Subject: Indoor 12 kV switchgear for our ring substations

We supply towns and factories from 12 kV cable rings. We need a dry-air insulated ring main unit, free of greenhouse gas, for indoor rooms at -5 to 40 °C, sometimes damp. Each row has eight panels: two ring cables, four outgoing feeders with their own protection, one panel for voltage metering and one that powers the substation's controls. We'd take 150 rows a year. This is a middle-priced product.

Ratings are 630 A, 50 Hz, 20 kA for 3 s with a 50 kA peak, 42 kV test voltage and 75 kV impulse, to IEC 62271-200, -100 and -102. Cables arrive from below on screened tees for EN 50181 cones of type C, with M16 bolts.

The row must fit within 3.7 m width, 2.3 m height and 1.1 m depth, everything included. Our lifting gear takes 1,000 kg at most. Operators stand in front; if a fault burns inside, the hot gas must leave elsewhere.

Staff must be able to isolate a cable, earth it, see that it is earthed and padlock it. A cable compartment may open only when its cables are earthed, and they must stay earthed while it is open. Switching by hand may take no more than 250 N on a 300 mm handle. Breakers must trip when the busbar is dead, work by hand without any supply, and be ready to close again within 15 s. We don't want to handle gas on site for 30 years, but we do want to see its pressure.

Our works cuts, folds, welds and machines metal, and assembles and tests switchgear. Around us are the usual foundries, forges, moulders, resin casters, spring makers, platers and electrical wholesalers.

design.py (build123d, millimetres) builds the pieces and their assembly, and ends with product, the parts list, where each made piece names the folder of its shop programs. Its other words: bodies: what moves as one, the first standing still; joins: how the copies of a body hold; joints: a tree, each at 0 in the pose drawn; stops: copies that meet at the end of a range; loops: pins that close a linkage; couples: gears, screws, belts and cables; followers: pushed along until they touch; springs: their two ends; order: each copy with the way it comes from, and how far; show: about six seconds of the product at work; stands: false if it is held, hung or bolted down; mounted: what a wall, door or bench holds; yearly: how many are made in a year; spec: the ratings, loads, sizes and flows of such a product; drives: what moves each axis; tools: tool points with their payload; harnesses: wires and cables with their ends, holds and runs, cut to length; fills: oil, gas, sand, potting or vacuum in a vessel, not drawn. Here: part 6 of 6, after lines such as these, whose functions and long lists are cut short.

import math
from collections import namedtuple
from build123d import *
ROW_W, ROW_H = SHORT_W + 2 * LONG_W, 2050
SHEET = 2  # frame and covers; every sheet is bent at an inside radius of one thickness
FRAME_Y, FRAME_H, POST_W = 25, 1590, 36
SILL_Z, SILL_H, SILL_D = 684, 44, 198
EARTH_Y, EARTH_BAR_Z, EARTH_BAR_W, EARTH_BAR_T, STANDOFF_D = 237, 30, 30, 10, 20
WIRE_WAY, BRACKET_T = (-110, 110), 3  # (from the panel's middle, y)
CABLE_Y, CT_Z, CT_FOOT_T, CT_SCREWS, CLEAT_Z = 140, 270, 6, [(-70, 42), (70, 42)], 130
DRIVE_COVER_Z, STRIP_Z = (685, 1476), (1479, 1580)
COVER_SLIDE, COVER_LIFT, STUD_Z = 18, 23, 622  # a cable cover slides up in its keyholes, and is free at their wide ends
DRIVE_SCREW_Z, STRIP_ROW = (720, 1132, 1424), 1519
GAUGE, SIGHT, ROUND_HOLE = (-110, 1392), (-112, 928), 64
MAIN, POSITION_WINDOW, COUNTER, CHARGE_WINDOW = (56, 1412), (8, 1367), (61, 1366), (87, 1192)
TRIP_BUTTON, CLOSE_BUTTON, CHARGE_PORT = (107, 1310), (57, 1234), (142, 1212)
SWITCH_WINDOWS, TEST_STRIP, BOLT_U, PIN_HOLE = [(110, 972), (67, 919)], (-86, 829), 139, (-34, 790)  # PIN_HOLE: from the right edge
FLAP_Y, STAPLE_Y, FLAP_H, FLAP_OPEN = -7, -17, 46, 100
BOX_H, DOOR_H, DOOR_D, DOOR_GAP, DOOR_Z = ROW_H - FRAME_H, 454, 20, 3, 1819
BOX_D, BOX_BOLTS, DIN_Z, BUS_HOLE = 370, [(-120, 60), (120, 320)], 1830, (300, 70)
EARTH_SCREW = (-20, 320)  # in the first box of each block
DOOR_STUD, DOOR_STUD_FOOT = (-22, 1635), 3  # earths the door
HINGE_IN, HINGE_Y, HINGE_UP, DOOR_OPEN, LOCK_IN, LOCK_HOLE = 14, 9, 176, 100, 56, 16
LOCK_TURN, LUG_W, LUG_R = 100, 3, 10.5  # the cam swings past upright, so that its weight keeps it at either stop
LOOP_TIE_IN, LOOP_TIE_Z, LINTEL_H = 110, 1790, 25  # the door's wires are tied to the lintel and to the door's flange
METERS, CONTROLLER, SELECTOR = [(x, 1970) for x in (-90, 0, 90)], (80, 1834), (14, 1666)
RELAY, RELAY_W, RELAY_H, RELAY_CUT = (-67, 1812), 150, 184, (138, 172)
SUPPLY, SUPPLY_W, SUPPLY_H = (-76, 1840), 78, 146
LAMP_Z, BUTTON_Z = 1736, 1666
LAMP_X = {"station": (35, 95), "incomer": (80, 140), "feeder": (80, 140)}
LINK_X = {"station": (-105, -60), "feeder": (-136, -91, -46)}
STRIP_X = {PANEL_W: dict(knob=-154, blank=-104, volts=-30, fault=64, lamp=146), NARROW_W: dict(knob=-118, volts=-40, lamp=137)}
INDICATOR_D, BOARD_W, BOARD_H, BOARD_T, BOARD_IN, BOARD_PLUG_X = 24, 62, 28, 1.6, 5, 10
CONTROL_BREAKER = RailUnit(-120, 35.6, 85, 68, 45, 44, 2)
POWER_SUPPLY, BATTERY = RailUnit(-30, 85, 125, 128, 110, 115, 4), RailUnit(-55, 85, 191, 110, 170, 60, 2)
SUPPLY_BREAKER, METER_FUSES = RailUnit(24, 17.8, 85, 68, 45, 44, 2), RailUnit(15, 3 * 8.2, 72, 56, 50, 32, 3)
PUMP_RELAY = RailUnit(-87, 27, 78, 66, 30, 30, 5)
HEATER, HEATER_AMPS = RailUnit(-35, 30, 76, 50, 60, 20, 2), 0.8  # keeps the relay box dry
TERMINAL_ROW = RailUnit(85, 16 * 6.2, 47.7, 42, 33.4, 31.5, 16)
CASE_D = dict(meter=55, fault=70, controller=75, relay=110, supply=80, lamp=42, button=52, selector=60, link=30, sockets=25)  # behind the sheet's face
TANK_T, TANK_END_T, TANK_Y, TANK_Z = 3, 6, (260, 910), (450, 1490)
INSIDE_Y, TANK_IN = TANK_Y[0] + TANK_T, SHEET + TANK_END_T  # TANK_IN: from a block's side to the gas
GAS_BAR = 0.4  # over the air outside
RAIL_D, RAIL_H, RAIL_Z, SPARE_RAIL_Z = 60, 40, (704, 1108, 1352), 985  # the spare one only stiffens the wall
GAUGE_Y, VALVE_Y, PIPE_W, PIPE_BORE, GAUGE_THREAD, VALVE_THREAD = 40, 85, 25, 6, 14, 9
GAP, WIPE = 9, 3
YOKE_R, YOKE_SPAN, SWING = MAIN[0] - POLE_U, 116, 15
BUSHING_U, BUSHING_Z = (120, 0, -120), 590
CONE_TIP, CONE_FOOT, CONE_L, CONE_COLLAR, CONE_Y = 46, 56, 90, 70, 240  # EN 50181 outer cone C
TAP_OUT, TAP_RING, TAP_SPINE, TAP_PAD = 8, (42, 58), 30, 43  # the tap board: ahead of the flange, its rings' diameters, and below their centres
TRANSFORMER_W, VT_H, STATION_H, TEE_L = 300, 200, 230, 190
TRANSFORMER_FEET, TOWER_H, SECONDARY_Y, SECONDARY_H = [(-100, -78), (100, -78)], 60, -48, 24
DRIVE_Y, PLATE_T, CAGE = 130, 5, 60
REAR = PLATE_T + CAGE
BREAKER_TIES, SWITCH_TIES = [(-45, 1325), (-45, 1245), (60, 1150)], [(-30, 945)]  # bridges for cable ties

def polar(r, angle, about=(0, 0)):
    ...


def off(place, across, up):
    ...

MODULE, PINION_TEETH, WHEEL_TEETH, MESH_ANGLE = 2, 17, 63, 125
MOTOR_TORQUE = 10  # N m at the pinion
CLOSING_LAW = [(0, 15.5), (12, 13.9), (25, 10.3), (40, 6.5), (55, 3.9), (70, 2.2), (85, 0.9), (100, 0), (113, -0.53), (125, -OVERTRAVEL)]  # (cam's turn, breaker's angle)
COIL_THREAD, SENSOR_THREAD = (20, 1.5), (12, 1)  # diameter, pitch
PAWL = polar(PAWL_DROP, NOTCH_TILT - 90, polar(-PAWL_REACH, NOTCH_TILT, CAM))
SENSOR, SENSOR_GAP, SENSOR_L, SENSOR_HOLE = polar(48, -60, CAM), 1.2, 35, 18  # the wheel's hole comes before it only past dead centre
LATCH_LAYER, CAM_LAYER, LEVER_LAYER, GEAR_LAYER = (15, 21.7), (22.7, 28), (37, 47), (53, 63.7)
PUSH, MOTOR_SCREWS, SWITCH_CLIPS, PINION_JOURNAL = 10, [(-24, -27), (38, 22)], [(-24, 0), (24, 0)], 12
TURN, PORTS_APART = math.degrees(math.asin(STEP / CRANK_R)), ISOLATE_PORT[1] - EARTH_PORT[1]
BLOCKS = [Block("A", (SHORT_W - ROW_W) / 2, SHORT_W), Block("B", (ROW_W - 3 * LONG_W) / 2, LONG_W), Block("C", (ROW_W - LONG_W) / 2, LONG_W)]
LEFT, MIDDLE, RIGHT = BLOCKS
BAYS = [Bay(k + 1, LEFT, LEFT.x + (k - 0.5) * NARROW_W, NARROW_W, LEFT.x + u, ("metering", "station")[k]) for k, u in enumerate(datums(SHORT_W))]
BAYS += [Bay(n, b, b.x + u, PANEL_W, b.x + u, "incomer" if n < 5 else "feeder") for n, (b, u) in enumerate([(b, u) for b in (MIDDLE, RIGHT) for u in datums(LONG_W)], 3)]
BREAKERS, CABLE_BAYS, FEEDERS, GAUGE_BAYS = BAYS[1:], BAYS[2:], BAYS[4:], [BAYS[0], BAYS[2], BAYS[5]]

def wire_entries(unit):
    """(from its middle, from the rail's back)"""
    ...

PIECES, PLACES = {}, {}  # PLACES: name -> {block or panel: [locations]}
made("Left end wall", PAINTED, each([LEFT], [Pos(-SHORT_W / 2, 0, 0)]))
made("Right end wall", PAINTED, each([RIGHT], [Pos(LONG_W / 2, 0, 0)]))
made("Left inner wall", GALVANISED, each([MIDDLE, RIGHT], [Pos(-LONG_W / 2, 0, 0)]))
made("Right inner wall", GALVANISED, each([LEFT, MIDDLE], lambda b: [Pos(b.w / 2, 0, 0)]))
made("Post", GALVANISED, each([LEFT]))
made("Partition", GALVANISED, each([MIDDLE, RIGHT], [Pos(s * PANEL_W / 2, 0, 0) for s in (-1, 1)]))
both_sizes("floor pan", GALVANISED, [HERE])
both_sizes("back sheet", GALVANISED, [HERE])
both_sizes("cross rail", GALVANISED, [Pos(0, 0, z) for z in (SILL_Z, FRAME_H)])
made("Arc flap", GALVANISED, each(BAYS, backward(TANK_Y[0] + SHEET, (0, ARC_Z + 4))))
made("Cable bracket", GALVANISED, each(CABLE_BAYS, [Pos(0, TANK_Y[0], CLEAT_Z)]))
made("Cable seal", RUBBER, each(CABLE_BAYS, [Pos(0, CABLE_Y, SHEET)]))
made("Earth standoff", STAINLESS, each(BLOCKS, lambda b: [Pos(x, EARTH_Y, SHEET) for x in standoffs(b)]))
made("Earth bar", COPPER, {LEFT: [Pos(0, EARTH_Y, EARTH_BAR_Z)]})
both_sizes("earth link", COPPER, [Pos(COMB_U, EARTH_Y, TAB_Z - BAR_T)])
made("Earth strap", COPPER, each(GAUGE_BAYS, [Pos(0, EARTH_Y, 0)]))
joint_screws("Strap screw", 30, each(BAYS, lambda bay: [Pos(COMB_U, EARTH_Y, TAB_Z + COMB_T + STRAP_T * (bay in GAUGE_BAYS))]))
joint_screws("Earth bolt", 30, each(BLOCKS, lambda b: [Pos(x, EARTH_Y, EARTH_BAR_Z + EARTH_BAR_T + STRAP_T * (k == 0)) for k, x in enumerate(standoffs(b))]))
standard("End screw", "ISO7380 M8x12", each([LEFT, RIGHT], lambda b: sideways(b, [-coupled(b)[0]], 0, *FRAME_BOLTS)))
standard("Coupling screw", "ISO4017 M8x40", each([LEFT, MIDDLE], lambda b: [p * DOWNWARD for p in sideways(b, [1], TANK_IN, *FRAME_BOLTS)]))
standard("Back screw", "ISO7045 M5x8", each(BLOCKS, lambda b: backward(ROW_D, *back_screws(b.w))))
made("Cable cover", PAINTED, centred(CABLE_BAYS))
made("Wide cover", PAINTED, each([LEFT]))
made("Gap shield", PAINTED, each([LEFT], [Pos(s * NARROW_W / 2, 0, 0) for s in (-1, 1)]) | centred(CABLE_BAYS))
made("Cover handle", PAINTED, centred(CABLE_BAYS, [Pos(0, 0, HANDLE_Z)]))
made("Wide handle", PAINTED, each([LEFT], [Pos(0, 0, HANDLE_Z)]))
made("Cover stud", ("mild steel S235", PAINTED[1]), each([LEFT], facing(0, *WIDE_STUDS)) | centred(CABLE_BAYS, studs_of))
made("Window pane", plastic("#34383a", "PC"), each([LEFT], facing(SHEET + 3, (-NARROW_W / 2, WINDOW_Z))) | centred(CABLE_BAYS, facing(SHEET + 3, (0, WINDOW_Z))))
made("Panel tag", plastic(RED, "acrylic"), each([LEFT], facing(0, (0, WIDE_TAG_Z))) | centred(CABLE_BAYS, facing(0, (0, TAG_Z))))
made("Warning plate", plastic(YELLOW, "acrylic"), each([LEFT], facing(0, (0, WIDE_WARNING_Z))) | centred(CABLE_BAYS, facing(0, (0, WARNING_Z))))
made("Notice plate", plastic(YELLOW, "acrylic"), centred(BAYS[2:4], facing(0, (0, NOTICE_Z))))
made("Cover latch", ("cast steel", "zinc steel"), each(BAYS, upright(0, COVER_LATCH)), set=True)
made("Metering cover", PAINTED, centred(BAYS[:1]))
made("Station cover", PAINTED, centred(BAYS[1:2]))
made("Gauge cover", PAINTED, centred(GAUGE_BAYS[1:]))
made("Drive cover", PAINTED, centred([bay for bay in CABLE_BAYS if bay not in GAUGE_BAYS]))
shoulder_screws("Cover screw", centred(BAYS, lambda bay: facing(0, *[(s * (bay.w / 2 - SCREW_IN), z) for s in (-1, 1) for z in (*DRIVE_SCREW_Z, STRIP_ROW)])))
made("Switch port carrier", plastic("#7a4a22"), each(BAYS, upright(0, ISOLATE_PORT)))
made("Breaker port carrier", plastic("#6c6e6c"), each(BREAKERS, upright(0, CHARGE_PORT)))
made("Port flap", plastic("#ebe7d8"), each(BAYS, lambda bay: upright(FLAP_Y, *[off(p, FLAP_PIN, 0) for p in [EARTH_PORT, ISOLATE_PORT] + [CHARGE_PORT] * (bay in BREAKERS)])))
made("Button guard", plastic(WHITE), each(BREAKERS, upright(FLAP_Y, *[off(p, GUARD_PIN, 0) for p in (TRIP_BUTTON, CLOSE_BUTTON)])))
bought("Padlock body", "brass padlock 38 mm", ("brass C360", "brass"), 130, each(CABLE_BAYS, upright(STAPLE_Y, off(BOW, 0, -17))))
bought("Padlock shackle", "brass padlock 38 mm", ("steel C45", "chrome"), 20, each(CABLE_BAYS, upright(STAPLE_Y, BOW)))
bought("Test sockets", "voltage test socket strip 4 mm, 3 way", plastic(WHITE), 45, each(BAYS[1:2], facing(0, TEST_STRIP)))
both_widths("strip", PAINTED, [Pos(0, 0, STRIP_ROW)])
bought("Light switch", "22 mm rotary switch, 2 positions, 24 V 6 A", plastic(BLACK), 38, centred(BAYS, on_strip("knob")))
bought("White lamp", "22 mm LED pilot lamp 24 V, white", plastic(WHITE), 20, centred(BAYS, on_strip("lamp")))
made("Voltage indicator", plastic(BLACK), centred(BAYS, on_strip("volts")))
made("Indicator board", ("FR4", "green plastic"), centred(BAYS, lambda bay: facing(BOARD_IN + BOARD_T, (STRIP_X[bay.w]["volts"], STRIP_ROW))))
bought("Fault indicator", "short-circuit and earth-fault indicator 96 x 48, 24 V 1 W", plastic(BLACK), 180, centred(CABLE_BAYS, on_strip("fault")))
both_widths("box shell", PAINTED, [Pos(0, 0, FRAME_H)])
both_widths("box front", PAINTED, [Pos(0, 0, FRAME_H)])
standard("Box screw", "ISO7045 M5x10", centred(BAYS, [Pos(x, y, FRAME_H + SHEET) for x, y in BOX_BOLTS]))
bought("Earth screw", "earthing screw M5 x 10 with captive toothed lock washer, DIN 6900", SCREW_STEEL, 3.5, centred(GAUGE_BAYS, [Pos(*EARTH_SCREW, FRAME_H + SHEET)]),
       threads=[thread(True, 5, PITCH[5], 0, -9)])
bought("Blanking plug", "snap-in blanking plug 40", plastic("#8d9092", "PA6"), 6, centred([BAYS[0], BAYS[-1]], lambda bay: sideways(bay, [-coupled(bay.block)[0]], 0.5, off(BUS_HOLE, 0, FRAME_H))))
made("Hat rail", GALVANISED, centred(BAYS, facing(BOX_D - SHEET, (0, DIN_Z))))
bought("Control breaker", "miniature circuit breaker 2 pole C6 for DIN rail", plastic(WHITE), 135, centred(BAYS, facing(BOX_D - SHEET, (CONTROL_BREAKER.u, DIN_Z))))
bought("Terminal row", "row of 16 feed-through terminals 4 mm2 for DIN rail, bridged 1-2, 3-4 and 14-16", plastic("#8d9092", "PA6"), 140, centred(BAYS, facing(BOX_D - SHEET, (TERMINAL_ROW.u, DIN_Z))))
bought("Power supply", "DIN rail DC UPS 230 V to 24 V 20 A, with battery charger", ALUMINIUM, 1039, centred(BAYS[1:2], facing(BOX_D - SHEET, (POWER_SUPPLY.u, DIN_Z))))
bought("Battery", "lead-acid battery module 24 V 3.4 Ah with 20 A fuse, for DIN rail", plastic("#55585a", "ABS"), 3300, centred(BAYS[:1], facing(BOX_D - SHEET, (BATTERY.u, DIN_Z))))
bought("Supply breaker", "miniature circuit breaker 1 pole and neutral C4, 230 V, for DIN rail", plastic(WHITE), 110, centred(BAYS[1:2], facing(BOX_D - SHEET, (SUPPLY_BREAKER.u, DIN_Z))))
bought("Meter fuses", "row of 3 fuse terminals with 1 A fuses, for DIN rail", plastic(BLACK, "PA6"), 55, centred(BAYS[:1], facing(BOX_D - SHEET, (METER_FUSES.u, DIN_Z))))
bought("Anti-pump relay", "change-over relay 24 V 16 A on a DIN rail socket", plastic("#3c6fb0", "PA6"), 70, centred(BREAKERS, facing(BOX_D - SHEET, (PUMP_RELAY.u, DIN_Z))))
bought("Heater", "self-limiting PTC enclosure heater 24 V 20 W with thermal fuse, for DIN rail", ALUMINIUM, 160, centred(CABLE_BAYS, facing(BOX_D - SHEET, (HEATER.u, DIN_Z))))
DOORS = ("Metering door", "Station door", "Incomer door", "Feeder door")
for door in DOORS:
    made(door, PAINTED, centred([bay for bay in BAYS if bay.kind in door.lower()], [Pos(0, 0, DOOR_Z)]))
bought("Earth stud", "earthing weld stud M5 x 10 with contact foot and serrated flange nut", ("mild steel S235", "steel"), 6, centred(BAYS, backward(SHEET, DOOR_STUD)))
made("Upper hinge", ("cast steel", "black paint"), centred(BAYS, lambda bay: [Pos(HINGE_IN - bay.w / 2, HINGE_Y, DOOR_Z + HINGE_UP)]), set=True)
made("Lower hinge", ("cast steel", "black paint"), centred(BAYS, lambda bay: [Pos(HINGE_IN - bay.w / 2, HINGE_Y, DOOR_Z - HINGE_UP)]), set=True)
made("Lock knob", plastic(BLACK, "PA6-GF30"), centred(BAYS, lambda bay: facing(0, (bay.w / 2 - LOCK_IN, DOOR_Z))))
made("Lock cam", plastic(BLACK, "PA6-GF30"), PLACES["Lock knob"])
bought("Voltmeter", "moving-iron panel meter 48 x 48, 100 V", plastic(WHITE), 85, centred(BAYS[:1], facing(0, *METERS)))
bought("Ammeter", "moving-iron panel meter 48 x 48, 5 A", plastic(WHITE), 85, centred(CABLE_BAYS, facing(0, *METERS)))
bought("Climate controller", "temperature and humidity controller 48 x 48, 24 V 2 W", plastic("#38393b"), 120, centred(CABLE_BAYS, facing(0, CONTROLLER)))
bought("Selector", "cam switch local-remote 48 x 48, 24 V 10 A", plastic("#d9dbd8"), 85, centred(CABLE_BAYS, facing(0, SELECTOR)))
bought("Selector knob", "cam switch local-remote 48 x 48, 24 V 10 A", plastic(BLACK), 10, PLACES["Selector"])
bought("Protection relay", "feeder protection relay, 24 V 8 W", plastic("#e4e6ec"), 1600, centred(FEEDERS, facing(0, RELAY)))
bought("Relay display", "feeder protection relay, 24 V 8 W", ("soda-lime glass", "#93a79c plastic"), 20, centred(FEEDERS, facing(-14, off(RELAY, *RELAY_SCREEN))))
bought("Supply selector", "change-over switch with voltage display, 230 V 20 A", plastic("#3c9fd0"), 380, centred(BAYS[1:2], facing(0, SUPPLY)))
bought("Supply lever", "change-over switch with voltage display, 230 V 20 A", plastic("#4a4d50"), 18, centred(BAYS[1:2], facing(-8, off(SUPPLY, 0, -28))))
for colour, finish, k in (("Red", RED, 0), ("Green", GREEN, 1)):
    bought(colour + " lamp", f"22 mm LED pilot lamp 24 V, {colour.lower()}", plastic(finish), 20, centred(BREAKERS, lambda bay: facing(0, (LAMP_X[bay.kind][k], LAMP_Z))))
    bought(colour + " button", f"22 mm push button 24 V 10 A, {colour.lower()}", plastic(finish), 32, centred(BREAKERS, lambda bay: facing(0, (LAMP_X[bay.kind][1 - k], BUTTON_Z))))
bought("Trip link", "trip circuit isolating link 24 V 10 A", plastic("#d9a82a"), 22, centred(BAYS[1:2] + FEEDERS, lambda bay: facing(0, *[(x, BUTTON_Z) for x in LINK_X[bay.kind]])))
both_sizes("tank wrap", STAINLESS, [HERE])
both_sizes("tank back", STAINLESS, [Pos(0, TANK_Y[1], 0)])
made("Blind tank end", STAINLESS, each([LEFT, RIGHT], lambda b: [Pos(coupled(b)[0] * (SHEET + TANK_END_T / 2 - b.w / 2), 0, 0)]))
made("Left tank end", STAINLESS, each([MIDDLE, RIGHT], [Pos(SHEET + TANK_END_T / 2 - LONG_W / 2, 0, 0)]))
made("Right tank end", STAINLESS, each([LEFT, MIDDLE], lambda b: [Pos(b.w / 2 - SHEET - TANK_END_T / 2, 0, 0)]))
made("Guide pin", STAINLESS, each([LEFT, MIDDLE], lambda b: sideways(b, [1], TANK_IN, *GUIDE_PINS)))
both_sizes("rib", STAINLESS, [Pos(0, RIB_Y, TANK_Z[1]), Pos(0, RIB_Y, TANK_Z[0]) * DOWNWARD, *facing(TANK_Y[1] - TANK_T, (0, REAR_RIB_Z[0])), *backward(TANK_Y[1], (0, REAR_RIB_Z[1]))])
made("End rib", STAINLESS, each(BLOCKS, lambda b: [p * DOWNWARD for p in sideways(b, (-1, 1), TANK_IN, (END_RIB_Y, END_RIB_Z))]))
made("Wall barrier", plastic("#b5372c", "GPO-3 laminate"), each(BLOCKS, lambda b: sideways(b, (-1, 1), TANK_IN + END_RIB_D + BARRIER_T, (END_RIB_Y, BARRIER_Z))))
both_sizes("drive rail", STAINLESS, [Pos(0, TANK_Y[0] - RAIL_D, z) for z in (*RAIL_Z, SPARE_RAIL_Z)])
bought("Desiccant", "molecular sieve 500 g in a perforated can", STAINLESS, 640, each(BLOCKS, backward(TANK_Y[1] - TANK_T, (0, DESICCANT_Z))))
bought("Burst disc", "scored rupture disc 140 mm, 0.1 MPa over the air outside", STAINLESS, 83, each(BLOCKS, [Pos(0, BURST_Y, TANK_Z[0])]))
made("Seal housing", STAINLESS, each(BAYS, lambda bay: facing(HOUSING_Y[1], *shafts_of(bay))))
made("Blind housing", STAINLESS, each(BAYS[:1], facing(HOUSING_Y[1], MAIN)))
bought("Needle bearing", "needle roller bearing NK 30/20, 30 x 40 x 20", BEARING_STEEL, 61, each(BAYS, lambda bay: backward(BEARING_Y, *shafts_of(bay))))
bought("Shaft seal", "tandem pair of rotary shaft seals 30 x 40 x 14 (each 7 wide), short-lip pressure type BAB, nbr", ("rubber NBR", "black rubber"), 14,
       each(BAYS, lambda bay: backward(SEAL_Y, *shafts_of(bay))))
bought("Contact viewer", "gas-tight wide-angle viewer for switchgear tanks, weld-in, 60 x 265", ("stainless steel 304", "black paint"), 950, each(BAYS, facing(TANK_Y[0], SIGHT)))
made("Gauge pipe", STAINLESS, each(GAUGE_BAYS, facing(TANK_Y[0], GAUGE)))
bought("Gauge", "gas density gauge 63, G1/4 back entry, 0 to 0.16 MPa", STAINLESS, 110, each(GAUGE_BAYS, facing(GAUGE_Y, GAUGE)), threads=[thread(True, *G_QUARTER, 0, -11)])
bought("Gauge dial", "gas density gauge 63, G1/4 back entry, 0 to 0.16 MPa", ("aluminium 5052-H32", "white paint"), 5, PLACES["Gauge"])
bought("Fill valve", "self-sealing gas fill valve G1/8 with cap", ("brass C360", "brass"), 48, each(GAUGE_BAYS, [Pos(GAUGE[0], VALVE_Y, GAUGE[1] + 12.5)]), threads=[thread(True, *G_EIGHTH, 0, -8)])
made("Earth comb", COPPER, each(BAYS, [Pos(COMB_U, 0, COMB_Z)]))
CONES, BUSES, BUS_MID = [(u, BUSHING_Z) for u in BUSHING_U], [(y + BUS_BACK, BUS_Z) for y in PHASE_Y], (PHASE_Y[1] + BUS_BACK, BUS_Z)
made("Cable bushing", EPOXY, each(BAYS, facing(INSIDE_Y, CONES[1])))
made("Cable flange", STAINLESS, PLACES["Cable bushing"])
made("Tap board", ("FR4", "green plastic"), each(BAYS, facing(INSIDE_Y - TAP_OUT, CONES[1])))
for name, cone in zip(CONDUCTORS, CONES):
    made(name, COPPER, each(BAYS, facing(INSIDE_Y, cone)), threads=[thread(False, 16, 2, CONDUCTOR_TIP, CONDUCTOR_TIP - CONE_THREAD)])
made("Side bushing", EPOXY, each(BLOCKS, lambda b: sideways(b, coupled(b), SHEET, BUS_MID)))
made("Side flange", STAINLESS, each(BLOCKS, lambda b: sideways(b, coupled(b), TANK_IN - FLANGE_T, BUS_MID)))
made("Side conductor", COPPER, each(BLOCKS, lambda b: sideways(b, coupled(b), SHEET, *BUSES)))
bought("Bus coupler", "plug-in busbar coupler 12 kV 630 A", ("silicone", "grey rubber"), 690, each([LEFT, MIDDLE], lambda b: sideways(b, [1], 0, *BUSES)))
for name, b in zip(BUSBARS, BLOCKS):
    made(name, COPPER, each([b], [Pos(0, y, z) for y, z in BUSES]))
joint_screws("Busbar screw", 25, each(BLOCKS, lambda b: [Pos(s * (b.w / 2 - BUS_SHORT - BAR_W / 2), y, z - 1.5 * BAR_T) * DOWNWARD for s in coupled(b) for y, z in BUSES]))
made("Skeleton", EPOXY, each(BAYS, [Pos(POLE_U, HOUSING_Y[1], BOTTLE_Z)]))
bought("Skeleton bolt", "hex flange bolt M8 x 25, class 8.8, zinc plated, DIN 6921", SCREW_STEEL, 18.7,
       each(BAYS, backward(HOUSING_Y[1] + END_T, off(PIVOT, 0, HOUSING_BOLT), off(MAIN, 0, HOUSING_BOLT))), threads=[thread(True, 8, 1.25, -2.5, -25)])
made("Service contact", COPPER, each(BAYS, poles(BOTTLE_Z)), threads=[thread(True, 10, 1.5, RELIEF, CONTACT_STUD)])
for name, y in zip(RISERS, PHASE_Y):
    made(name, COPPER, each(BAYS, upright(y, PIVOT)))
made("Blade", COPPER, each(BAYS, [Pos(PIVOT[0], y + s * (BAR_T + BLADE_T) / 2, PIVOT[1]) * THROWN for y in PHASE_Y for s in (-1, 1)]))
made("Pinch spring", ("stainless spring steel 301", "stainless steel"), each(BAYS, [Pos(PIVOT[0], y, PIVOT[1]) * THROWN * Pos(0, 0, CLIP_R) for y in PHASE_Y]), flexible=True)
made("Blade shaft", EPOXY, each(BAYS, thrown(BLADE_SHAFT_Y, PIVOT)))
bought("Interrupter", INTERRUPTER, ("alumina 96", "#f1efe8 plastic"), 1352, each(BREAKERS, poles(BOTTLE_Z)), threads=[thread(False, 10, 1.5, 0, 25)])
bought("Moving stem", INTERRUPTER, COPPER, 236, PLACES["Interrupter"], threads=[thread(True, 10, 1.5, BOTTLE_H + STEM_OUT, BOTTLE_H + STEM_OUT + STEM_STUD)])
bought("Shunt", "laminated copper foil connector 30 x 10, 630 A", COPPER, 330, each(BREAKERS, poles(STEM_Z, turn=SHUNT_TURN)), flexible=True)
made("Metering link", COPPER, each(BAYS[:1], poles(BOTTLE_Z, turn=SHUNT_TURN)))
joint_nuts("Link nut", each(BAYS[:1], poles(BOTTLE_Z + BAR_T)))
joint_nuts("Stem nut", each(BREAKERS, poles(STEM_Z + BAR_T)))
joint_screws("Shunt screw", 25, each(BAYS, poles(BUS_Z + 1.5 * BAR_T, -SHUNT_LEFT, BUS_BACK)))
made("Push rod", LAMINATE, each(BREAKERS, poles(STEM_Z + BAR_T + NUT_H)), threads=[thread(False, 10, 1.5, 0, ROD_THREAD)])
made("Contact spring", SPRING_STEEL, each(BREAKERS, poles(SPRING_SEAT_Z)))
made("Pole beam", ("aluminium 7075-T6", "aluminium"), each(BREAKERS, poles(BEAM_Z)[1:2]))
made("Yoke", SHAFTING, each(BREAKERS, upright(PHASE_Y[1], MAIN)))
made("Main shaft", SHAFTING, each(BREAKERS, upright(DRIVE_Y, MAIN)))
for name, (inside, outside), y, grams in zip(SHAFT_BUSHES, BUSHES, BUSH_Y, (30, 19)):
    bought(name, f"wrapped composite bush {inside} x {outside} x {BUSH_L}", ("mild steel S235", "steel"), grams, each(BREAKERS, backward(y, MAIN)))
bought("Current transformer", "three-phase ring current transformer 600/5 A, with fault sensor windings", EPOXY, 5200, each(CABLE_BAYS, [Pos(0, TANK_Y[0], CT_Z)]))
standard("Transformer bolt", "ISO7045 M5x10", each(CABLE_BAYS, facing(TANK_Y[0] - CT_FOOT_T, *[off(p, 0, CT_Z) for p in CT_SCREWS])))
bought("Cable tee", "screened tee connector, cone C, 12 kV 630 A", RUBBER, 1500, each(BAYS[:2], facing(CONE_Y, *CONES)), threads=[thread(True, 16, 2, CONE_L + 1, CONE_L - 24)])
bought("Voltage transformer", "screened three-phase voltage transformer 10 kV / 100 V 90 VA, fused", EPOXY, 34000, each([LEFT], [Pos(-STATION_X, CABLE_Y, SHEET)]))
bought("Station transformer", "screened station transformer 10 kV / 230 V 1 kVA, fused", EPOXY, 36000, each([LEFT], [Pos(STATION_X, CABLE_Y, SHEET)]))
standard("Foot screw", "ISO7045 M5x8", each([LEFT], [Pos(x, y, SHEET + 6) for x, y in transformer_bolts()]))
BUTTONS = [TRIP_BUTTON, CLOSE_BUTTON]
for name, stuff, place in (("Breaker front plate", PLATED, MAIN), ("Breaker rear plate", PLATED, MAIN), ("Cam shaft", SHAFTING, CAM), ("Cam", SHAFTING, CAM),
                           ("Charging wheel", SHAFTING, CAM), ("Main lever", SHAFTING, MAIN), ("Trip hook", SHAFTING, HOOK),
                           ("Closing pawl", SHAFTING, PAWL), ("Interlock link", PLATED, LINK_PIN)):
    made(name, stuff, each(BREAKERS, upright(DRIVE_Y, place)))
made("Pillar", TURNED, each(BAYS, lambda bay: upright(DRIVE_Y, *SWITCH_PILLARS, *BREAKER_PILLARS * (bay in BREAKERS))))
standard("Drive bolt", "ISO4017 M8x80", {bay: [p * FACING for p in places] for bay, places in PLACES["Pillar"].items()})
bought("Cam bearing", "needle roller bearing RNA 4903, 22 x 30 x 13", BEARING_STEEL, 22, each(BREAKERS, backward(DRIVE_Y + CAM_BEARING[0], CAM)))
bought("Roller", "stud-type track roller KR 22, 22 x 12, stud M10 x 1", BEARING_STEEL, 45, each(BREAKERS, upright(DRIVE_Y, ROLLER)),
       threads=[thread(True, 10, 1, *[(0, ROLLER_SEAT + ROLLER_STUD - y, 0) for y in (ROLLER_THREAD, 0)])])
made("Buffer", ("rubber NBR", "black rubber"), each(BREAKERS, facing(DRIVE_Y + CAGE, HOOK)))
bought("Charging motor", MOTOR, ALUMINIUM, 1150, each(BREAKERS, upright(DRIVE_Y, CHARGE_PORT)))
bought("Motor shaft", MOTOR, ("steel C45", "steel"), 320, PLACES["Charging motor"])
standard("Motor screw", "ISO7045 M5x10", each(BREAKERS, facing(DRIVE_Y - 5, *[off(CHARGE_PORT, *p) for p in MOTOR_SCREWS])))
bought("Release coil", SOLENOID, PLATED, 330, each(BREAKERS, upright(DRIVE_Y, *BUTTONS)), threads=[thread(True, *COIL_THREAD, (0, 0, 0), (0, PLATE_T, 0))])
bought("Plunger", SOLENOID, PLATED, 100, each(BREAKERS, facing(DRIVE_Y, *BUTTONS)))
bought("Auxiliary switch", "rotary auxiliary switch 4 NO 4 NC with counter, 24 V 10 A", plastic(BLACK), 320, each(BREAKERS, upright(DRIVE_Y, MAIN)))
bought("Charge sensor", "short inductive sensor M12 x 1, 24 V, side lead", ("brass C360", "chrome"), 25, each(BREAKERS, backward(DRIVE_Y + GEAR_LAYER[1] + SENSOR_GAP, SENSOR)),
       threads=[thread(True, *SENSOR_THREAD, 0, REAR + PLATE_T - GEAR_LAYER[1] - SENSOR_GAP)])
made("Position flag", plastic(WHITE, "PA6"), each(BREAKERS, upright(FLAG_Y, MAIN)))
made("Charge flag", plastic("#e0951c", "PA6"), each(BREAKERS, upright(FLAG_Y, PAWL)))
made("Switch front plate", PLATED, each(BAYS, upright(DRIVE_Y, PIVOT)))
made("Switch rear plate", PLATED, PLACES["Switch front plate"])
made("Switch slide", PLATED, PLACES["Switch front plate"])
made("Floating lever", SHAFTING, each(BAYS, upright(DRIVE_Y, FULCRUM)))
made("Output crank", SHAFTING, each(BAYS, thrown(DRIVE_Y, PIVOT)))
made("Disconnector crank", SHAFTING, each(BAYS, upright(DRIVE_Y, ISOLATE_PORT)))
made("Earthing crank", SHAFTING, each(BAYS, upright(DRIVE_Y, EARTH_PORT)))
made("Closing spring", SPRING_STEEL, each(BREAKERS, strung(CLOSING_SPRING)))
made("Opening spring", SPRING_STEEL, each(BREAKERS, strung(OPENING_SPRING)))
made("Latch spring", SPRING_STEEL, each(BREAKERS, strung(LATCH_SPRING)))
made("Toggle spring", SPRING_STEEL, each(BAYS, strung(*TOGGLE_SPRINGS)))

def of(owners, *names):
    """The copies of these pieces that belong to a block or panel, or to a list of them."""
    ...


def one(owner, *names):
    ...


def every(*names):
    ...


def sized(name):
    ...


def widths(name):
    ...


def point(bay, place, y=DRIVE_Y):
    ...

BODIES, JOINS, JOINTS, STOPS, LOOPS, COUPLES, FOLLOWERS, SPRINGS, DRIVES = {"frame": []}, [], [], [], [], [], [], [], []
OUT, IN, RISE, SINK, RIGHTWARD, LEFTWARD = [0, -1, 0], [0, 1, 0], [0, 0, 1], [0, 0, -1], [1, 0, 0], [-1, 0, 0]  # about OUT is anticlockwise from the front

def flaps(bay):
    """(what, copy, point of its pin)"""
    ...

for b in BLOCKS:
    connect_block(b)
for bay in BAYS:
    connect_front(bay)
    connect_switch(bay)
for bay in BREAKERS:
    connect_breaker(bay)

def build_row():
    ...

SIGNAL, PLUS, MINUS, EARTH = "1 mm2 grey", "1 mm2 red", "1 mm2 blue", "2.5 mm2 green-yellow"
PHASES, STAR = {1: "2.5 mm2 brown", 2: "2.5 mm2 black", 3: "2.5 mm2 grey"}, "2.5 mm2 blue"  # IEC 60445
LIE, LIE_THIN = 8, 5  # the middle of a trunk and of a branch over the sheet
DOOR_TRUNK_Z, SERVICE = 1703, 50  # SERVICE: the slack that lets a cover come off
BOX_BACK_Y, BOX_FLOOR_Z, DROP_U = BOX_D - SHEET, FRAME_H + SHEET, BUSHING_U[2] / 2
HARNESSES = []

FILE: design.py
class Harness:
    """Places are (u, y, z), with u from x."""

    def __init__(self, name, x, after):
        self.ends, self.holds, self.runs, self.wires, self.cables = {}, {}, [], [], []
        HARNESSES.append({"name": name, "after": after, **vars(self)})
        self.x = x

    def place(self, at):
        return [round(v, 2) for v in (self.x + at[0], *at[1:])]

    def end(self, name, on, by, at, out, **more):
        self.ends[name] = {"on": on, "by": by, "at": self.place(at), "out": out, **more}

    def clamps(self, name, on, unit, way, pins):
        """Ferrules in the upper (way 1) or the lower (-1) entries of a unit on the hat rail."""
        places = {str(k): (unit.u + u, BOX_BACK_Y - out, DIN_Z + way * unit.h / 2) for k, (u, out) in enumerate(wire_entries(unit), 1) if k in pins}
        middle = [(min(values) + max(values)) / 2 for values in zip(*places.values())]
        self.end(name, on, "ferrule", middle, [0, 0, way], row=RIGHTWARD, pins={pin: self.place(at) for pin, at in places.items()})

    def hold(self, name, at, along, **how):
        self.holds[name] = {**how, "at": self.place(at), "along": along}

    def base(self, name, on, at, along):
        """A tie base, bonded to the sheet."""
        self.hold(name, at, along, by="glue", on=on)

    def leaving(self, name, toward):
        stop = (self.ends | self.holds)[name]
        way = Vector(stop.get("out") or stop["along"])
        return -way if name in self.holds and way.dot(toward - Vector(stop["at"])) < 0 else way

    def run(self, first, *rest, slack=0, **more):
        """From one end or hold to the next, past any places between them. Each stretch is cut to the length of a fair curve."""
        via, between = [first], []
        for stop in rest:
            if not isinstance(stop, str):
                between.append(self.place(stop))
                continue
            start, end = ((self.ends | self.holds)[name]["at"] for name in (via[-1], stop))
            points = [Vector(p) for p in (start, *between, end)]
            curve = Edge.make_spline(points, [self.leaving(via[-1], points[1]), -self.leaving(stop, points[-2])])
            via, between = [*via, round(curve.length + slack), *between, stop], []
        self.runs.append({"via": via, **more})

    def net(self, name, wire, amps, *pins):
        """A daisy chain."""
        self.wires.extend([name, a, b, wire, amps] for a, b in zip(pins, pins[1:]))


def wire_door(bay):
    """From the terminal row along the roof, down a loop beside the hinge, and round the door's instruments."""
    shell, door, left = one(bay, *widths("box shell")), one(bay, *DOORS), -bay.w / 2
    spine = -10 if bay.kind == "station" else 30
    h = Harness(f"Door {bay.n}", bay.mid, f"@relay door {bay.n}")

    def base(name, u, z, along, last):
        h.base(name, door, (u, SHEET + LIE, z), along)
        h.run(last, name, cover="spiral")

    def device(name, copy, place, case, hold, pitch=10):
        past = [(spine - 10, CASE_D[case], place[1] + 20)] * (case in ("relay", "supply", "controller"))
        h.end(name, copy, "ferrule", (place[0], CASE_D[case], place[1]), IN, row=RIGHTWARD, pitch=pitch)
        h.run(hold, *past, name, slack=15, cover="ties")

    h.clamps("X", one(bay, "Terminal row"), TERMINAL_ROW, 1, range(1, 17))
    h.clamps("Q", one(bay, "Control breaker"), CONTROL_BREAKER, 1, (1, 2))
    h.base("back", shell, (0, BOX_BACK_Y - LIE, 1970), LEFTWARD)
    h.base("roof", shell, (-40, 190, ROW_H - SHEET - LIE), OUT)
    h.hold("lintel", (left + LOOP_TIE_IN, FRAME_Y + SHEET + LIE - 1, ROW_H - LINTEL_H + 6), LEFTWARD, tie=one(bay, *widths("box front")))
    h.hold("loop", (left + DOOR_GAP + SHEET + LIE - 1, DOOR_D - 7, LOOP_TIE_Z), SINK, tie=door)
    h.end("bond", one(bay, "Earth stud"), "ring M5", (DOOR_STUD[0], SHEET + DOOR_STUD_FOOT, DOOR_STUD[1]), RISE, row=IN)
    h.run("X", "back", cover="ties")
    h.run("back", "roof", "lintel", cover="spiral")
    h.run("lintel", (left + 50, DOOR_D, METERS[0][1] - 20), "loop", slack=5, cover="spiral")
    base("left", -115, DOOR_TRUNK_Z, RIGHTWARD, "loop")
    base("middle", spine - 60, DOOR_TRUNK_Z, RIGHTWARD, "left")
    base("spine", spine, 1780, RISE, "middle")
    h.run("back", *[(CONTROL_BREAKER.u + 20, BOX_BACK_Y - 20, 1955)] * (bay.kind == "metering"), "Q")
    h.run("middle", "bond", slack=10)
    h.net("+24V", PLUS, 4, "Q.1", "X.1")
    h.net("0V", MINUS, 4, "Q.2", "X.3")
    h.net("PE", EARTH, 0, "X.15", "bond.1")
    plus, minus = ["X.2"], ["X.4"]

    if bay.kind == "station":  # the reserve supply is brought to terminals 12 and 13 on site
        device("source", one(bay, "Supply selector"), SUPPLY, "supply", "spine")
        h.clamps("G", one(bay, "Power supply"), POWER_SUPPLY, 1, (1, 2, 3))
        h.clamps("F", one(bay, "Supply breaker"), SUPPLY_BREAKER, 1, (1, 2))
        h.run("back", "G", cover="ties")
        h.run("back", "F", cover="twisted")
        h.net("S1", PHASES[1], 4, "F.1", "X.11")
        h.net("SN", STAR, 4, "F.2", "X.14")
        for k, (net, wire, pin) in enumerate((("S1", PHASES[1], "X.11"), ("SN", STAR, "X.14"), ("RL", PHASES[2], "X.12"), ("RN", STAR, "X.13"), ("L", PHASES[1], "G.1"), ("N", STAR, "G.2")), 1):
            h.net(net, wire, 4, pin, f"source.{k}")
        h.net("PE", EARTH, 0, "X.16", "G.3")
    else:
        base("top", spine, 1890, RISE, "spine")
        amps = 5 if bay in CABLE_BAYS else 0.1
        for fuses in of(bay, "Meter fuses"):
            h.clamps("F", fuses, METER_FUSES, 1, PHASES)
            h.run("back", "F", cover="ties")
        for k, copy, place in zip(PHASES, of(bay, "Voltmeter", "Ammeter"), METERS):
            device(f"P{k}", copy, place, "meter", "top", 20)
            h.net(f"S{k}", PHASES[k], amps, *[f"F.{k}"] * (bay.kind == "metering"), f"X.{10 + k}", f"P{k}.1")
            if bay in FEEDERS:
                h.net(f"I{k}", PHASES[k], amps, f"P{k}.2", f"relay.{k}")
        h.net("SN", STAR, amps, "X.14", *(["relay.4"] if bay in FEEDERS else ["P3.2", "P2.2", "P1.2"]))
    if bay not in BREAKERS:
        return

    lamps = LAMP_X[bay.kind]
    base("right", lamps[0] - 35, DOOR_TRUNK_Z, RIGHTWARD, "middle")
    for k, (colour, lamp, button) in enumerate((("Red", "on", "close"), ("Green", "off", "trip"))):
        device(lamp, one(bay, colour + " lamp"), (lamps[k], LAMP_Z), "lamp", "right")
        device(button, one(bay, colour + " button"), (lamps[1 - k], BUTTON_Z), "button", "right")
        h.net(lamp.upper(), SIGNAL, 0.02, f"X.{7 + k}", lamp + ".1")
        minus.append(lamp + ".2")
    for k, (copy, u) in enumerate(zip(of(bay, "Trip link"), LINK_X.get(bay.kind, ())), 1):
        device(f"link{k}", copy, (u, BUTTON_Z), "link", "left", 6)
    if bay in CABLE_BAYS:
        device("selector", one(bay, "Selector"), SELECTOR, "selector", "middle", 6)
        device("climate", one(bay, "Climate controller"), CONTROLLER, "controller", "spine")
        h.clamps("heater", one(bay, "Heater"), HEATER, 1, (1, 2))
        h.run("back", "heater", cover="twisted")
        h.net("HEAT", SIGNAL, HEATER_AMPS, "climate.4", "heater.1")
        h.net("0V", MINUS, HEATER_AMPS, "X.3", "heater.2")
        plus, minus = plus + ["selector.1", "climate.1"], minus + ["climate.2"]
        h.net("LOCAL", SIGNAL, 0.1, "selector.2", "trip.1", "close.1")
        h.net("ALARM", SIGNAL, 0.1, "X.10", "climate.3", *["relay.9"] * (bay in FEEDERS))
    else:
        plus += ["trip.1", "close.1"]
    for k, order in enumerate(("trip", "close"), 1):
        if bay.kind == "station":
            h.net(f"LINK{k}", SIGNAL, 0.1, order + ".2", f"link{k}.1")
        elif bay in FEEDERS:
            h.net(f"LINK{k}", SIGNAL, 0.1, f"relay.{6 + k}", f"link{k}.1")
        h.net(order.upper(), SIGNAL, 0.1, f"X.{4 + k}", *[f"link{k}.2"] * (bay.kind in LINK_X), *[order + ".2"] * (bay in CABLE_BAYS))
    if bay in FEEDERS:
        device("relay", one(bay, "Protection relay"), RELAY, "relay", "spine", 6)
        plus, minus = plus + ["relay.5"], minus + ["relay.6"]
        h.net("PE", EARTH, 0, "X.16", "relay.10")
        h.net("LINK3", SIGNAL, 0.1, "selector.3", "link3.1")
    if bay in CABLE_BAYS:
        h.net("REMOTE", SIGNAL, 0.1, "X.9", "link3.2" if bay in FEEDERS else "selector.3")
    h.net("+24V", PLUS, 0.5 + HEATER_AMPS * (bay in CABLE_BAYS), *plus)
    h.net("0V", MINUS, 0.5, *minus)


def wire_strip(h, bay):
    x = STRIP_X[bay.w]
    h.base("head", of(bay.block, *sized("cross rail"))[1], (0, 150, FRAME_H - SHEET - LIE_THIN), RIGHTWARD)
    h.run("fork", "head", cover="ties")
    for name, piece, case, hold in (("knob", "Light switch", "button", "fork"), ("lamp", "White lamp", "lamp", "head"), ("fault", "Fault indicator", "fault", "head")):
        if name in x:
            h.end(name, one(bay, piece), "ferrule", (x[name], CASE_D[case], STRIP_ROW), IN, row=RIGHTWARD, pitch=6)
            h.run(hold, name, slack=SERVICE, cover="ties")
    h.ends["board"] = {"board": one(bay, "Indicator board"), "ref": "J1", "at": h.place((x["volts"] + BOARD_PLUG_X, BOARD_IN + BOARD_T + 7, STRIP_ROW)), "out": IN}
    h.run("fork", "board", slack=SERVICE, cover="ties")
    h.net("+24V", PLUS, 0.1, "X.2", "knob.1", *["fault.1"] * ("fault" in x))
    h.net("0V", MINUS, 0.1, "X.4", "lamp.2", *["fault.2"] * ("fault" in x))
    h.net("LIGHT", SIGNAL, 0.02, "knob.2", "lamp.1")
    h.net("PE", "AWG22 green-yellow", 0, "X.15", "board.4")


def wire_drive(h, bay):
    """The auxiliary switch cuts each coil off when the breaker has moved; the sensor stops the motor when the spring is charged,
    and the closing coil's break contact (3-4) stops it while the button is held. The close order passes the
    anti-pump relay's resting contact (1-2). The relay (coil 4-5) picks up while the motor runs, or on an order to a closed breaker, and holds itself (1-3) until the order ends."""
    for name, (u, z), lie in zip(("upper", "lower", "foot"), BREAKER_TIES, (LIE, LIE, LIE_THIN)):
        h.hold(name, (u, DRIVE_Y - lie, z), SINK, tie=one(bay, "Breaker front plate"))
    y = DRIVE_Y - 36
    h.end("aux", one(bay, "Auxiliary switch"), "ferrule", (MAIN[0] - 28, y, MAIN[1] - 15), LEFTWARD, row=RISE, pitch=8)
    h.end("motor", one(bay, "Charging motor"), "Mini-Fit 2x3", (CHARGE_PORT[0] - 10, y, CHARGE_PORT[1] - 110), LEFTWARD, row=RISE)
    behind = DRIVE_Y + GEAR_LAYER[1] + SENSOR_L - 6
    h.end("sensor", one(bay, "Charge sensor"), "lead", (SENSOR[0], behind, SENSOR[1] - SENSOR_THREAD[0] / 2), SINK)
    h.run("fork", "upper", "lower", "foot", "motor", cover="ties")
    h.run("fork", "aux", cover="ties")
    h.base("rear", one(bay, "Breaker rear plate"), (SENSOR[0], DRIVE_Y + REAR + PLATE_T + LIE_THIN, 1176), RISE)
    h.run("foot", (95, DRIVE_Y + 15, 1120), "rear", "sensor", cover="sleeve")
    for k, (order, coil, (u, z)) in enumerate(zip(("trip", "close"), of(bay, "Release coil"), BUTTONS)):
        way = 180 - 90 * k
        (u, z), (across, up) = polar(18, way, (u, z)), polar(1, way)
        h.end(order, coil, "spade 6.3", (u, y, z), [round(across), 0, round(up)], row=IN, pitch=10)
        h.run("upper", (PAWL[0] - 30, y + 10, PAWL[1] - 24), (PAWL[0] + 15, y, PAWL[1] - 24), order, cover="ties")
        h.net(f"COIL{k + 1}", SIGNAL, 0.1, f"aux.{2 * k + 2}", order + ".1")
        h.net(("ON", "OFF")[k], SIGNAL, 0.02, f"aux.{6 + k}", f"X.{7 + k}")
    h.net("TRIP", SIGNAL, 0.1, "X.5", "aux.1")
    h.net("CLOSE", SIGNAL, 0.1, "aux.8", "X.6", "K.1")
    h.net("READY", SIGNAL, 0.1, "K.2", "aux.3")
    h.net("BARRED", SIGNAL, 0.1, "motor.3", "K.4", "aux.9", "K.3")
    h.net("0V", MINUS, 0.1, "X.3", "K.5")
    h.net("+24V", PLUS, 3, "X.1", "aux.5", "close.3")
    h.net("MOTOR", PLUS, 3, "close.4", "motor.1")
    h.net("0V", MINUS, 3, "X.3", "trip.2", "close.2", "motor.2")
    for k, (net, colour) in enumerate((("SENSOR+", "brown"), ("SENSOR-", "blue"), ("RUN", "black")), 1):
        h.net(net, "AWG22 " + colour, 0.02, f"sensor.{k}", f"motor.{3 + k}")


def wire_cable_bay(h, bay):
    """Bushing taps, and the secondaries of the panel's transformers."""
    h.base("pan", one(bay.block, *sized("floor pan")), (DROP_U, TANK_Y[0] - (LIE if bay in CABLE_BAYS else LIE_THIN), 420), SINK)
    h.run("tank", "pan", cover="ties")
    for k, u in zip(PHASES, BUSHING_U[::-1]):  # the first screen earths the others through the tap board
        h.ends[f"tap{k}"] = {"board": one(bay, "Tap board"), "ref": f"J{k}", "at": h.place((u, INSIDE_Y - TAP_OUT - BOARD_T, BUSHING_Z - TAP_PAD)), "out": SINK}
        h.run("tank", ((u + DROP_U) / 2, CONE_Y, BUSHING_Z - 110 - 5 * k), f"tap{k}")
        h.cables.append({"kind": "coax RG174", "d": 2.8, "from": f"tap{k}", "to": "board", "cores": [[f"TAP{k}", "1", str(k), "white", 0.001], *[["PE", "2", "4", "green-yellow", 0]] * (k == 1)]})
    if bay.kind == "metering":
        h.end("T", one(LEFT, "Voltage transformer"), "ferrule", (0, CABLE_Y + SECONDARY_Y, SHEET + VT_H + SECONDARY_H), RISE, row=RIGHTWARD, pitch=12)
        h.run("pan", (DROP_U, CABLE_Y, 330), "T", cover="ties")
        for k in PHASES:
            h.net(f"T{k}", PHASES[k], 0.1, f"T.{k}", f"F.{k}")
        h.net("SN", STAR, 0.1, "T.4", "X.14")
    elif bay.kind == "station":
        h.end("T", one(LEFT, "Station transformer"), "ferrule", (-15, CABLE_Y + SECONDARY_Y, SHEET + STATION_H + SECONDARY_H), RISE, row=RIGHTWARD, pitch=20)
        h.end("sockets", one(bay, "Test sockets"), "spade 4.8", (TEST_STRIP[0], CASE_D["sockets"], TEST_STRIP[1]), IN, row=RIGHTWARD, pitch=22)
        h.run("pan", (DROP_U, CABLE_Y, 330), "T", cover="twisted")
        h.run("switch", "sockets", slack=SERVICE, cover="sleeve")
        h.net("T1", PHASES[1], 4, "T.1", "F.1")
        h.net("TN", STAR, 4, "T.2", "F.2")
        for k in PHASES:
            h.net(f"TAP{k}", "AWG26 white", 0.001, f"board.{k}", f"sockets.{k}")
    else:
        for name, u in (("T", -40), ("windings", 40)):
            h.end(name, one(bay, "Current transformer"), "ferrule", (u, TANK_Y[0] - 35, CT_Z + 28), RISE, row=RIGHTWARD, pitch=8)
            h.run("pan", name, cover="ties")
        for k, (net, wire) in enumerate(zip(("S1", "S2", "S3", "SN"), (*PHASES.values(), STAR)), 1):
            h.net(net, wire, 5, f"T.{k}", f"X.{10 + k}")
        h.cables.append({"kind": "4x0.25 screened cable", "d": 5.3, "from": "windings", "to": "fault",
                         "cores": [[f"F{k}", str(k), str(3 + k), colour, 0.01] for k, colour in enumerate(("brown", "black", "grey", "blue"), 1)]})
        h.net("ALARM", SIGNAL, 0.1, "fault.3", "X.10")


def wire_panel(bay):
    """From the terminal row through the box's floor, past the strip and both drives, and through the sill."""
    shell, screw, (u, y) = one(bay, *widths("box shell")), of(bay, "Box screw")[1], WIRE_WAY
    h = Harness(f"Panel {bay.n}", bay.mid, screw)
    h.clamps("X", one(bay, "Terminal row"), TERMINAL_ROW, -1, range(1, 16))
    h.base("floor", shell, (0, 240, BOX_FLOOR_Z + LIE), LEFTWARD)
    h.base("hole", shell, (u, y + 70, BOX_FLOOR_Z + LIE), OUT)
    h.hold("fork", (u + 40, y, STRIP_Z[0]), SINK)
    h.run("X", "floor", "hole", cover="ties")
    for name, piece, unit in (("K", "Anti-pump relay", PUMP_RELAY), ("F", "Supply breaker", SUPPLY_BREAKER), ("F", "Meter fuses", METER_FUSES)):
        for copy in of(bay, piece):
            h.clamps(name, copy, unit, -1, range(1, unit.ways + 1))
            h.run("floor", name, cover="ties")
    h.run("hole", (u, y, FRAME_H - 10), "fork", cover="spiral")
    wire_strip(h, bay)

    h.x, u, (tie_u, tie_z) = bay.x, u + bay.mid - bay.x, SWITCH_TIES[0]
    if bay in BREAKERS:
        wire_drive(h, bay)
    else:
        h.base("lower", of(LEFT, "Short drive rail")[2], (DROP_U, TANK_Y[0] - RAIL_D - LIE, RAIL_Z[2]), SINK)
        h.run("fork", "lower", cover="ties")
    h.hold("switch", (tie_u, DRIVE_Y - LIE, tie_z), SINK, tie=one(bay, "Switch front plate"))
    h.base("tank", one(bay.block, *sized("tank wrap")), (DROP_U, TANK_Y[0] - LIE, BUSHING_Z - 80), SINK)
    h.run("lower", (tie_u - 10, DRIVE_Y - 2 * LIE, RAIL_Z[1]), "switch", cover="ties")
    h.run("switch", (u, y, SILL_Z + 10), (DROP_U - 10, TANK_Y[0] - 70, SILL_Z - 35), (DROP_U, TANK_Y[0] - 22, BUSHING_Z), "tank", cover="spiral")
    wire_cable_bay(h, bay)


def wire_bus():
    """24 V from the power supply to the foot of each box's control breaker. The battery keeps it up when the busbar's voltage fails."""
    h, (y, z) = Harness("Control bus", 0, f"@relay box {BAYS[-1].n}"), off(BUS_HOLE, 0, FRAME_H)
    for bay in BAYS:
        h.x, n = bay.mid, bay.n
        h.clamps(f"Q{n}", one(bay, "Control breaker"), CONTROL_BREAKER, -1, (1, 2))
        if bay.kind == "station":
            h.clamps("G", one(bay, "Power supply"), POWER_SUPPLY, -1, (1, 2, 3, 4))
            h.hold("fork", (35 - bay.w / 2, y, z), RIGHTWARD)
            for end in (f"Q{n}", "G"):
                h.run("fork", end, cover="sleeve")
        if n > 1:
            h.run(f"base{n - 1}", (-bay.w / 2, y, z), "fork" if bay.kind == "station" else f"Q{n}", cover="sleeve")
        for battery in of(bay, "Battery"):
            h.clamps("B", battery, BATTERY, -1, (1, 2))
        if bay != BAYS[-1]:
            h.base(f"base{n}", one(bay, *widths("box shell")), (30, BOX_BACK_Y - LIE, z + 20), RIGHTWARD)
            for end in {"metering": ("B", f"Q{n}"), "station": ["G"]}.get(bay.kind, [f"Q{n}"]):
                h.run(end, f"base{n}", cover="sleeve")
    for pin, net, wire in ((1, "L+", "4 mm2 red"), (2, "L-", "4 mm2 blue")):
        h.net(net, wire, 4, f"G.{pin}", f"Q2.{pin}", f"Q1.{pin}")
        h.net(net, wire, 12, f"G.{pin}", *[f"Q{bay.n}.{pin}" for bay in CABLE_BAYS])
        h.net("B" + net[1], wire, 16, f"B.{pin}", f"G.{pin + 2}")


def wire_earth():
    """The protective earth is looped through all terminal rows, and goes to the frame at each block's earth screw."""
    h, (y, z) = Harness("Earth bus", 0, every("Earth screw")[-1]), off(BUS_HOLE, 8, FRAME_H - 10)
    for bay in BAYS:
        h.x, n = bay.mid, bay.n
        h.clamps(f"X{n}", one(bay, "Terminal row"), TERMINAL_ROW, -1, (16,))
        h.base(f"base{n}", one(bay, *widths("box shell")), (70, BOX_BACK_Y - LIE_THIN, z), RIGHTWARD)
        h.run(f"base{n}", f"X{n}")
        if n > 1:
            h.run(f"X{n - 1}", (-bay.w / 2, y, z), f"base{n}", cover="sleeve")
        for screw in of(bay, "Earth screw"):
            h.end(f"earth{n}", screw, "ring M5", (*EARTH_SCREW, BOX_FLOOR_Z), RIGHTWARD)
            h.run(f"base{n}", f"earth{n}")
            h.net("PE", EARTH, 0, f"earth{n}.1", f"X{n}.16")
    h.net("PE", EARTH, 0, *[f"X{bay.n}.16" for bay in BAYS])


def wire_transformers():
    """Screened 12 kV leads, from each tee straight down into its socket."""
    sockets = [(one(LEFT, "Voltage transformer"), VT_H)] * 3 + [(one(LEFT, "Station transformer"), STATION_H)] * 3
    tees = [(bay.x + u, tee) for bay in BAYS[:2] for u, tee in zip(BUSHING_U, of(bay, "Cable tee"))]
    for k, ((x, tee), (transformer, height)) in enumerate(zip(tees, sockets), 1):
        h = Harness(f"Transformer lead {k}", x, tee)
        h.end("tee", tee, "mould", (0, CABLE_Y, BUSHING_Z - TEE_L), SINK)
        h.end("socket", transformer, "mould", (0, CABLE_Y, SHEET + height + TOWER_H), RISE)
        h.run("tee", "socket")
        h.cables.append({"kind": "1x16 screened cable, EPR, 12 kV", "d": 20, "from": "tee", "to": "socket", "cores": [[f"HV{k}", "1", "1", "red", 0.1]]})


wire_transformers()
wire_bus()
wire_earth()
for bay in BAYS:
    wire_panel(bay)
    wire_door(bay)


# ======== The product

def build_show():
    charge, free = 360 * WHEEL_TEETH / PINION_TEETH, BAYS[:2]
    setting = lambda bays, what, value: {f"{what} {bay.n}": value for bay in bays}
    opened = {name: FLAP_OPEN for bay in BAYS for what, _, _ in flaps(bay) if (name := f"{what} {bay.n}") in BODIES}
    steps = [(opened | setting(BAYS, "lock", LOCK_TURN), 0.6),
             (setting(BREAKERS, "trip button", PUSH) | setting(BAYS, "door", DOOR_OPEN), 1),
             (setting(BREAKERS, "breaker", SWING), 0.3),
             (setting(BREAKERS, "trip button", 0) | setting(free, "earthing switch", 2 * TURN) | setting(CABLE_BAYS, "cable cover", COVER_SLIDE), 0.8),
             (setting(free, "disconnector", 2 * TURN) | setting(CABLE_BAYS, "cable cover", 0), 0.8),
             (setting(BREAKERS, "closing button", PUSH), 0.3),
             *[(setting(BREAKERS, "motor", turn * charge / 360) | setting(BREAKERS, "breaker", angle - 0.3), 0.1) for turn, angle in CLOSING_LAW[1:]],
             (setting(BREAKERS, "motor", 0.45 * charge), 0.2),
             (setting(BREAKERS, "breaker", 0), 0.1),
             (setting(BREAKERS, "motor", charge) | setting(BAYS, "door", 0), 1.4),
             (setting(BREAKERS, "closing button", 0) | setting(BAYS, "lock", 0), 0.3)]
    pose, show = setting(BAYS, "earthing switch", 0) | setting(BAYS, "disconnector", 0) | setting(BREAKERS, "breaker", 0), []
    for move, seconds in steps:
        pose = pose | move
        show.append({"move": pose, "seconds": seconds})
    return show


SAMPLE = FEEDERS[0]

# Supplies: 12 kV 630 A by the cones of panels 3 and 4, and on to the transformers by the transformer leads; 230 V 4 A from the station transformer through the
# supply breaker and the supply selector to the power supply (harnesses Panel 2 and Door 2); 24 V 20 A from there by the control bus to each box's control breaker.
# The power supply charges the battery, which carries relays and coils through a short circuit or with panel 2 open (7 A for 15 minutes), and helps when all motors run.
# Harness Panel: charging motor 3 A (started and stopped by the charge sensor, and fed through the closing coil's break contact), two release coils 8 A for 50 ms (cut off by the auxiliary switch), anti-pump relay,
# fault indicator and white lamp on 24 V; current transformers 5 A to the terminal row, the voltage transformer 100 V to its fuses; bushing taps to the voltage indicator.
# Harness Door: buttons (through the selector) and relay (through the trip links) to the coils; lamps, relay and climate controller on 24 V; the heater, 0.8 A,
# through the climate controller; meters and the relay's inputs; the door's earth.
product = {
    "name": "Dry-air insulated ring main unit, 12 kV 630 A, eight panels",
    "yearly": 150,
    "pieces": PIECES,
    "bodies": BODIES,
    "joins": JOINS,
    "joints": JOINTS,
    "stops": STOPS,
    "loops": LOOPS,
    "couples": COUPLES,
    "followers": FOLLOWERS,
    "springs": SPRINGS,
    "drives": DRIVES,
    "harnesses": HARNESSES,
    "fills": [{"in": one(b, *sized("tank wrap")), "of": "dry air", "litres": round(0.6 * b.w)} for b in BLOCKS],
    "order": build_row(),
    "show": build_show(),
    "stands": False,
    "mounted": every(*sized("floor pan")),
    "spec": {
        "volts": 12000, "amps": 630, "hz": 50, "ka": 20, "bil_kv": 75, "watts_lost": 600, "cooling": "AN",
        "ip": "IP2X",  # at the slots in the back; the tanks are IP67
        "hot": dict.fromkeys(every("Heater"), 85),
        "size": [ROW_W, None, ROW_H],
        "grams": 2000000,  # an estimate, with the gas: 250 kg a panel
        "mates": [*[[one(SAMPLE, "Cable bushing"), "cone C", point(SAMPLE, cone, CONE_Y), OUT] for cone in CONES],
                  [one(SAMPLE, "Hat rail"), "DIN rail"],
                  [one(SAMPLE, *DOORS), "22 mm hole", point(SAMPLE, SELECTOR, 0), OUT],
                  [one(SAMPLE, *DOORS), "cutout 48", point(SAMPLE, METERS[1], 0), OUT],
                  ["Earth bar-1", "bar end 30", [ROW_W / 2 - 25, EARTH_Y, EARTH_BAR_Z + EARTH_BAR_T], RISE]],
        "flows": [{"of": "dry air", "bar": GAS_BAR, "in": point(BAYS[0], GAUGE, VALVE_Y), "out": point(BAYS[0], GAUGE, TANK_Y[0]), "bore": 4}],
        "work": [{"drive": f"motor {SAMPLE.n}", "by": "motor", "out": f"cam shaft {SAMPLE.n}", "travel": 360 * PINION_TEETH // WHEEL_TEETH, "rated": 1000 * MOTOR_TORQUE},
                 {"drive": f"breaker {SAMPLE.n}", "by": "spring", "out": f"contacts {SAMPLE.n}", "travel": GAP},
                 {"drive": f"earthing switch {SAMPLE.n}", "by": "arm", "out": f"blades {SAMPLE.n}", "travel": round(TURN)}],
        "loads": [{"in": one(SAMPLE.block, *sized("tank wrap")), "bar": GAS_BAR}],
        "swap": {"pull": OUT, "grip": one(SAMPLE, "Cover handle"), "release": f"earthing switch {SAMPLE.n}", "live": False, "tools": False},
    },
}
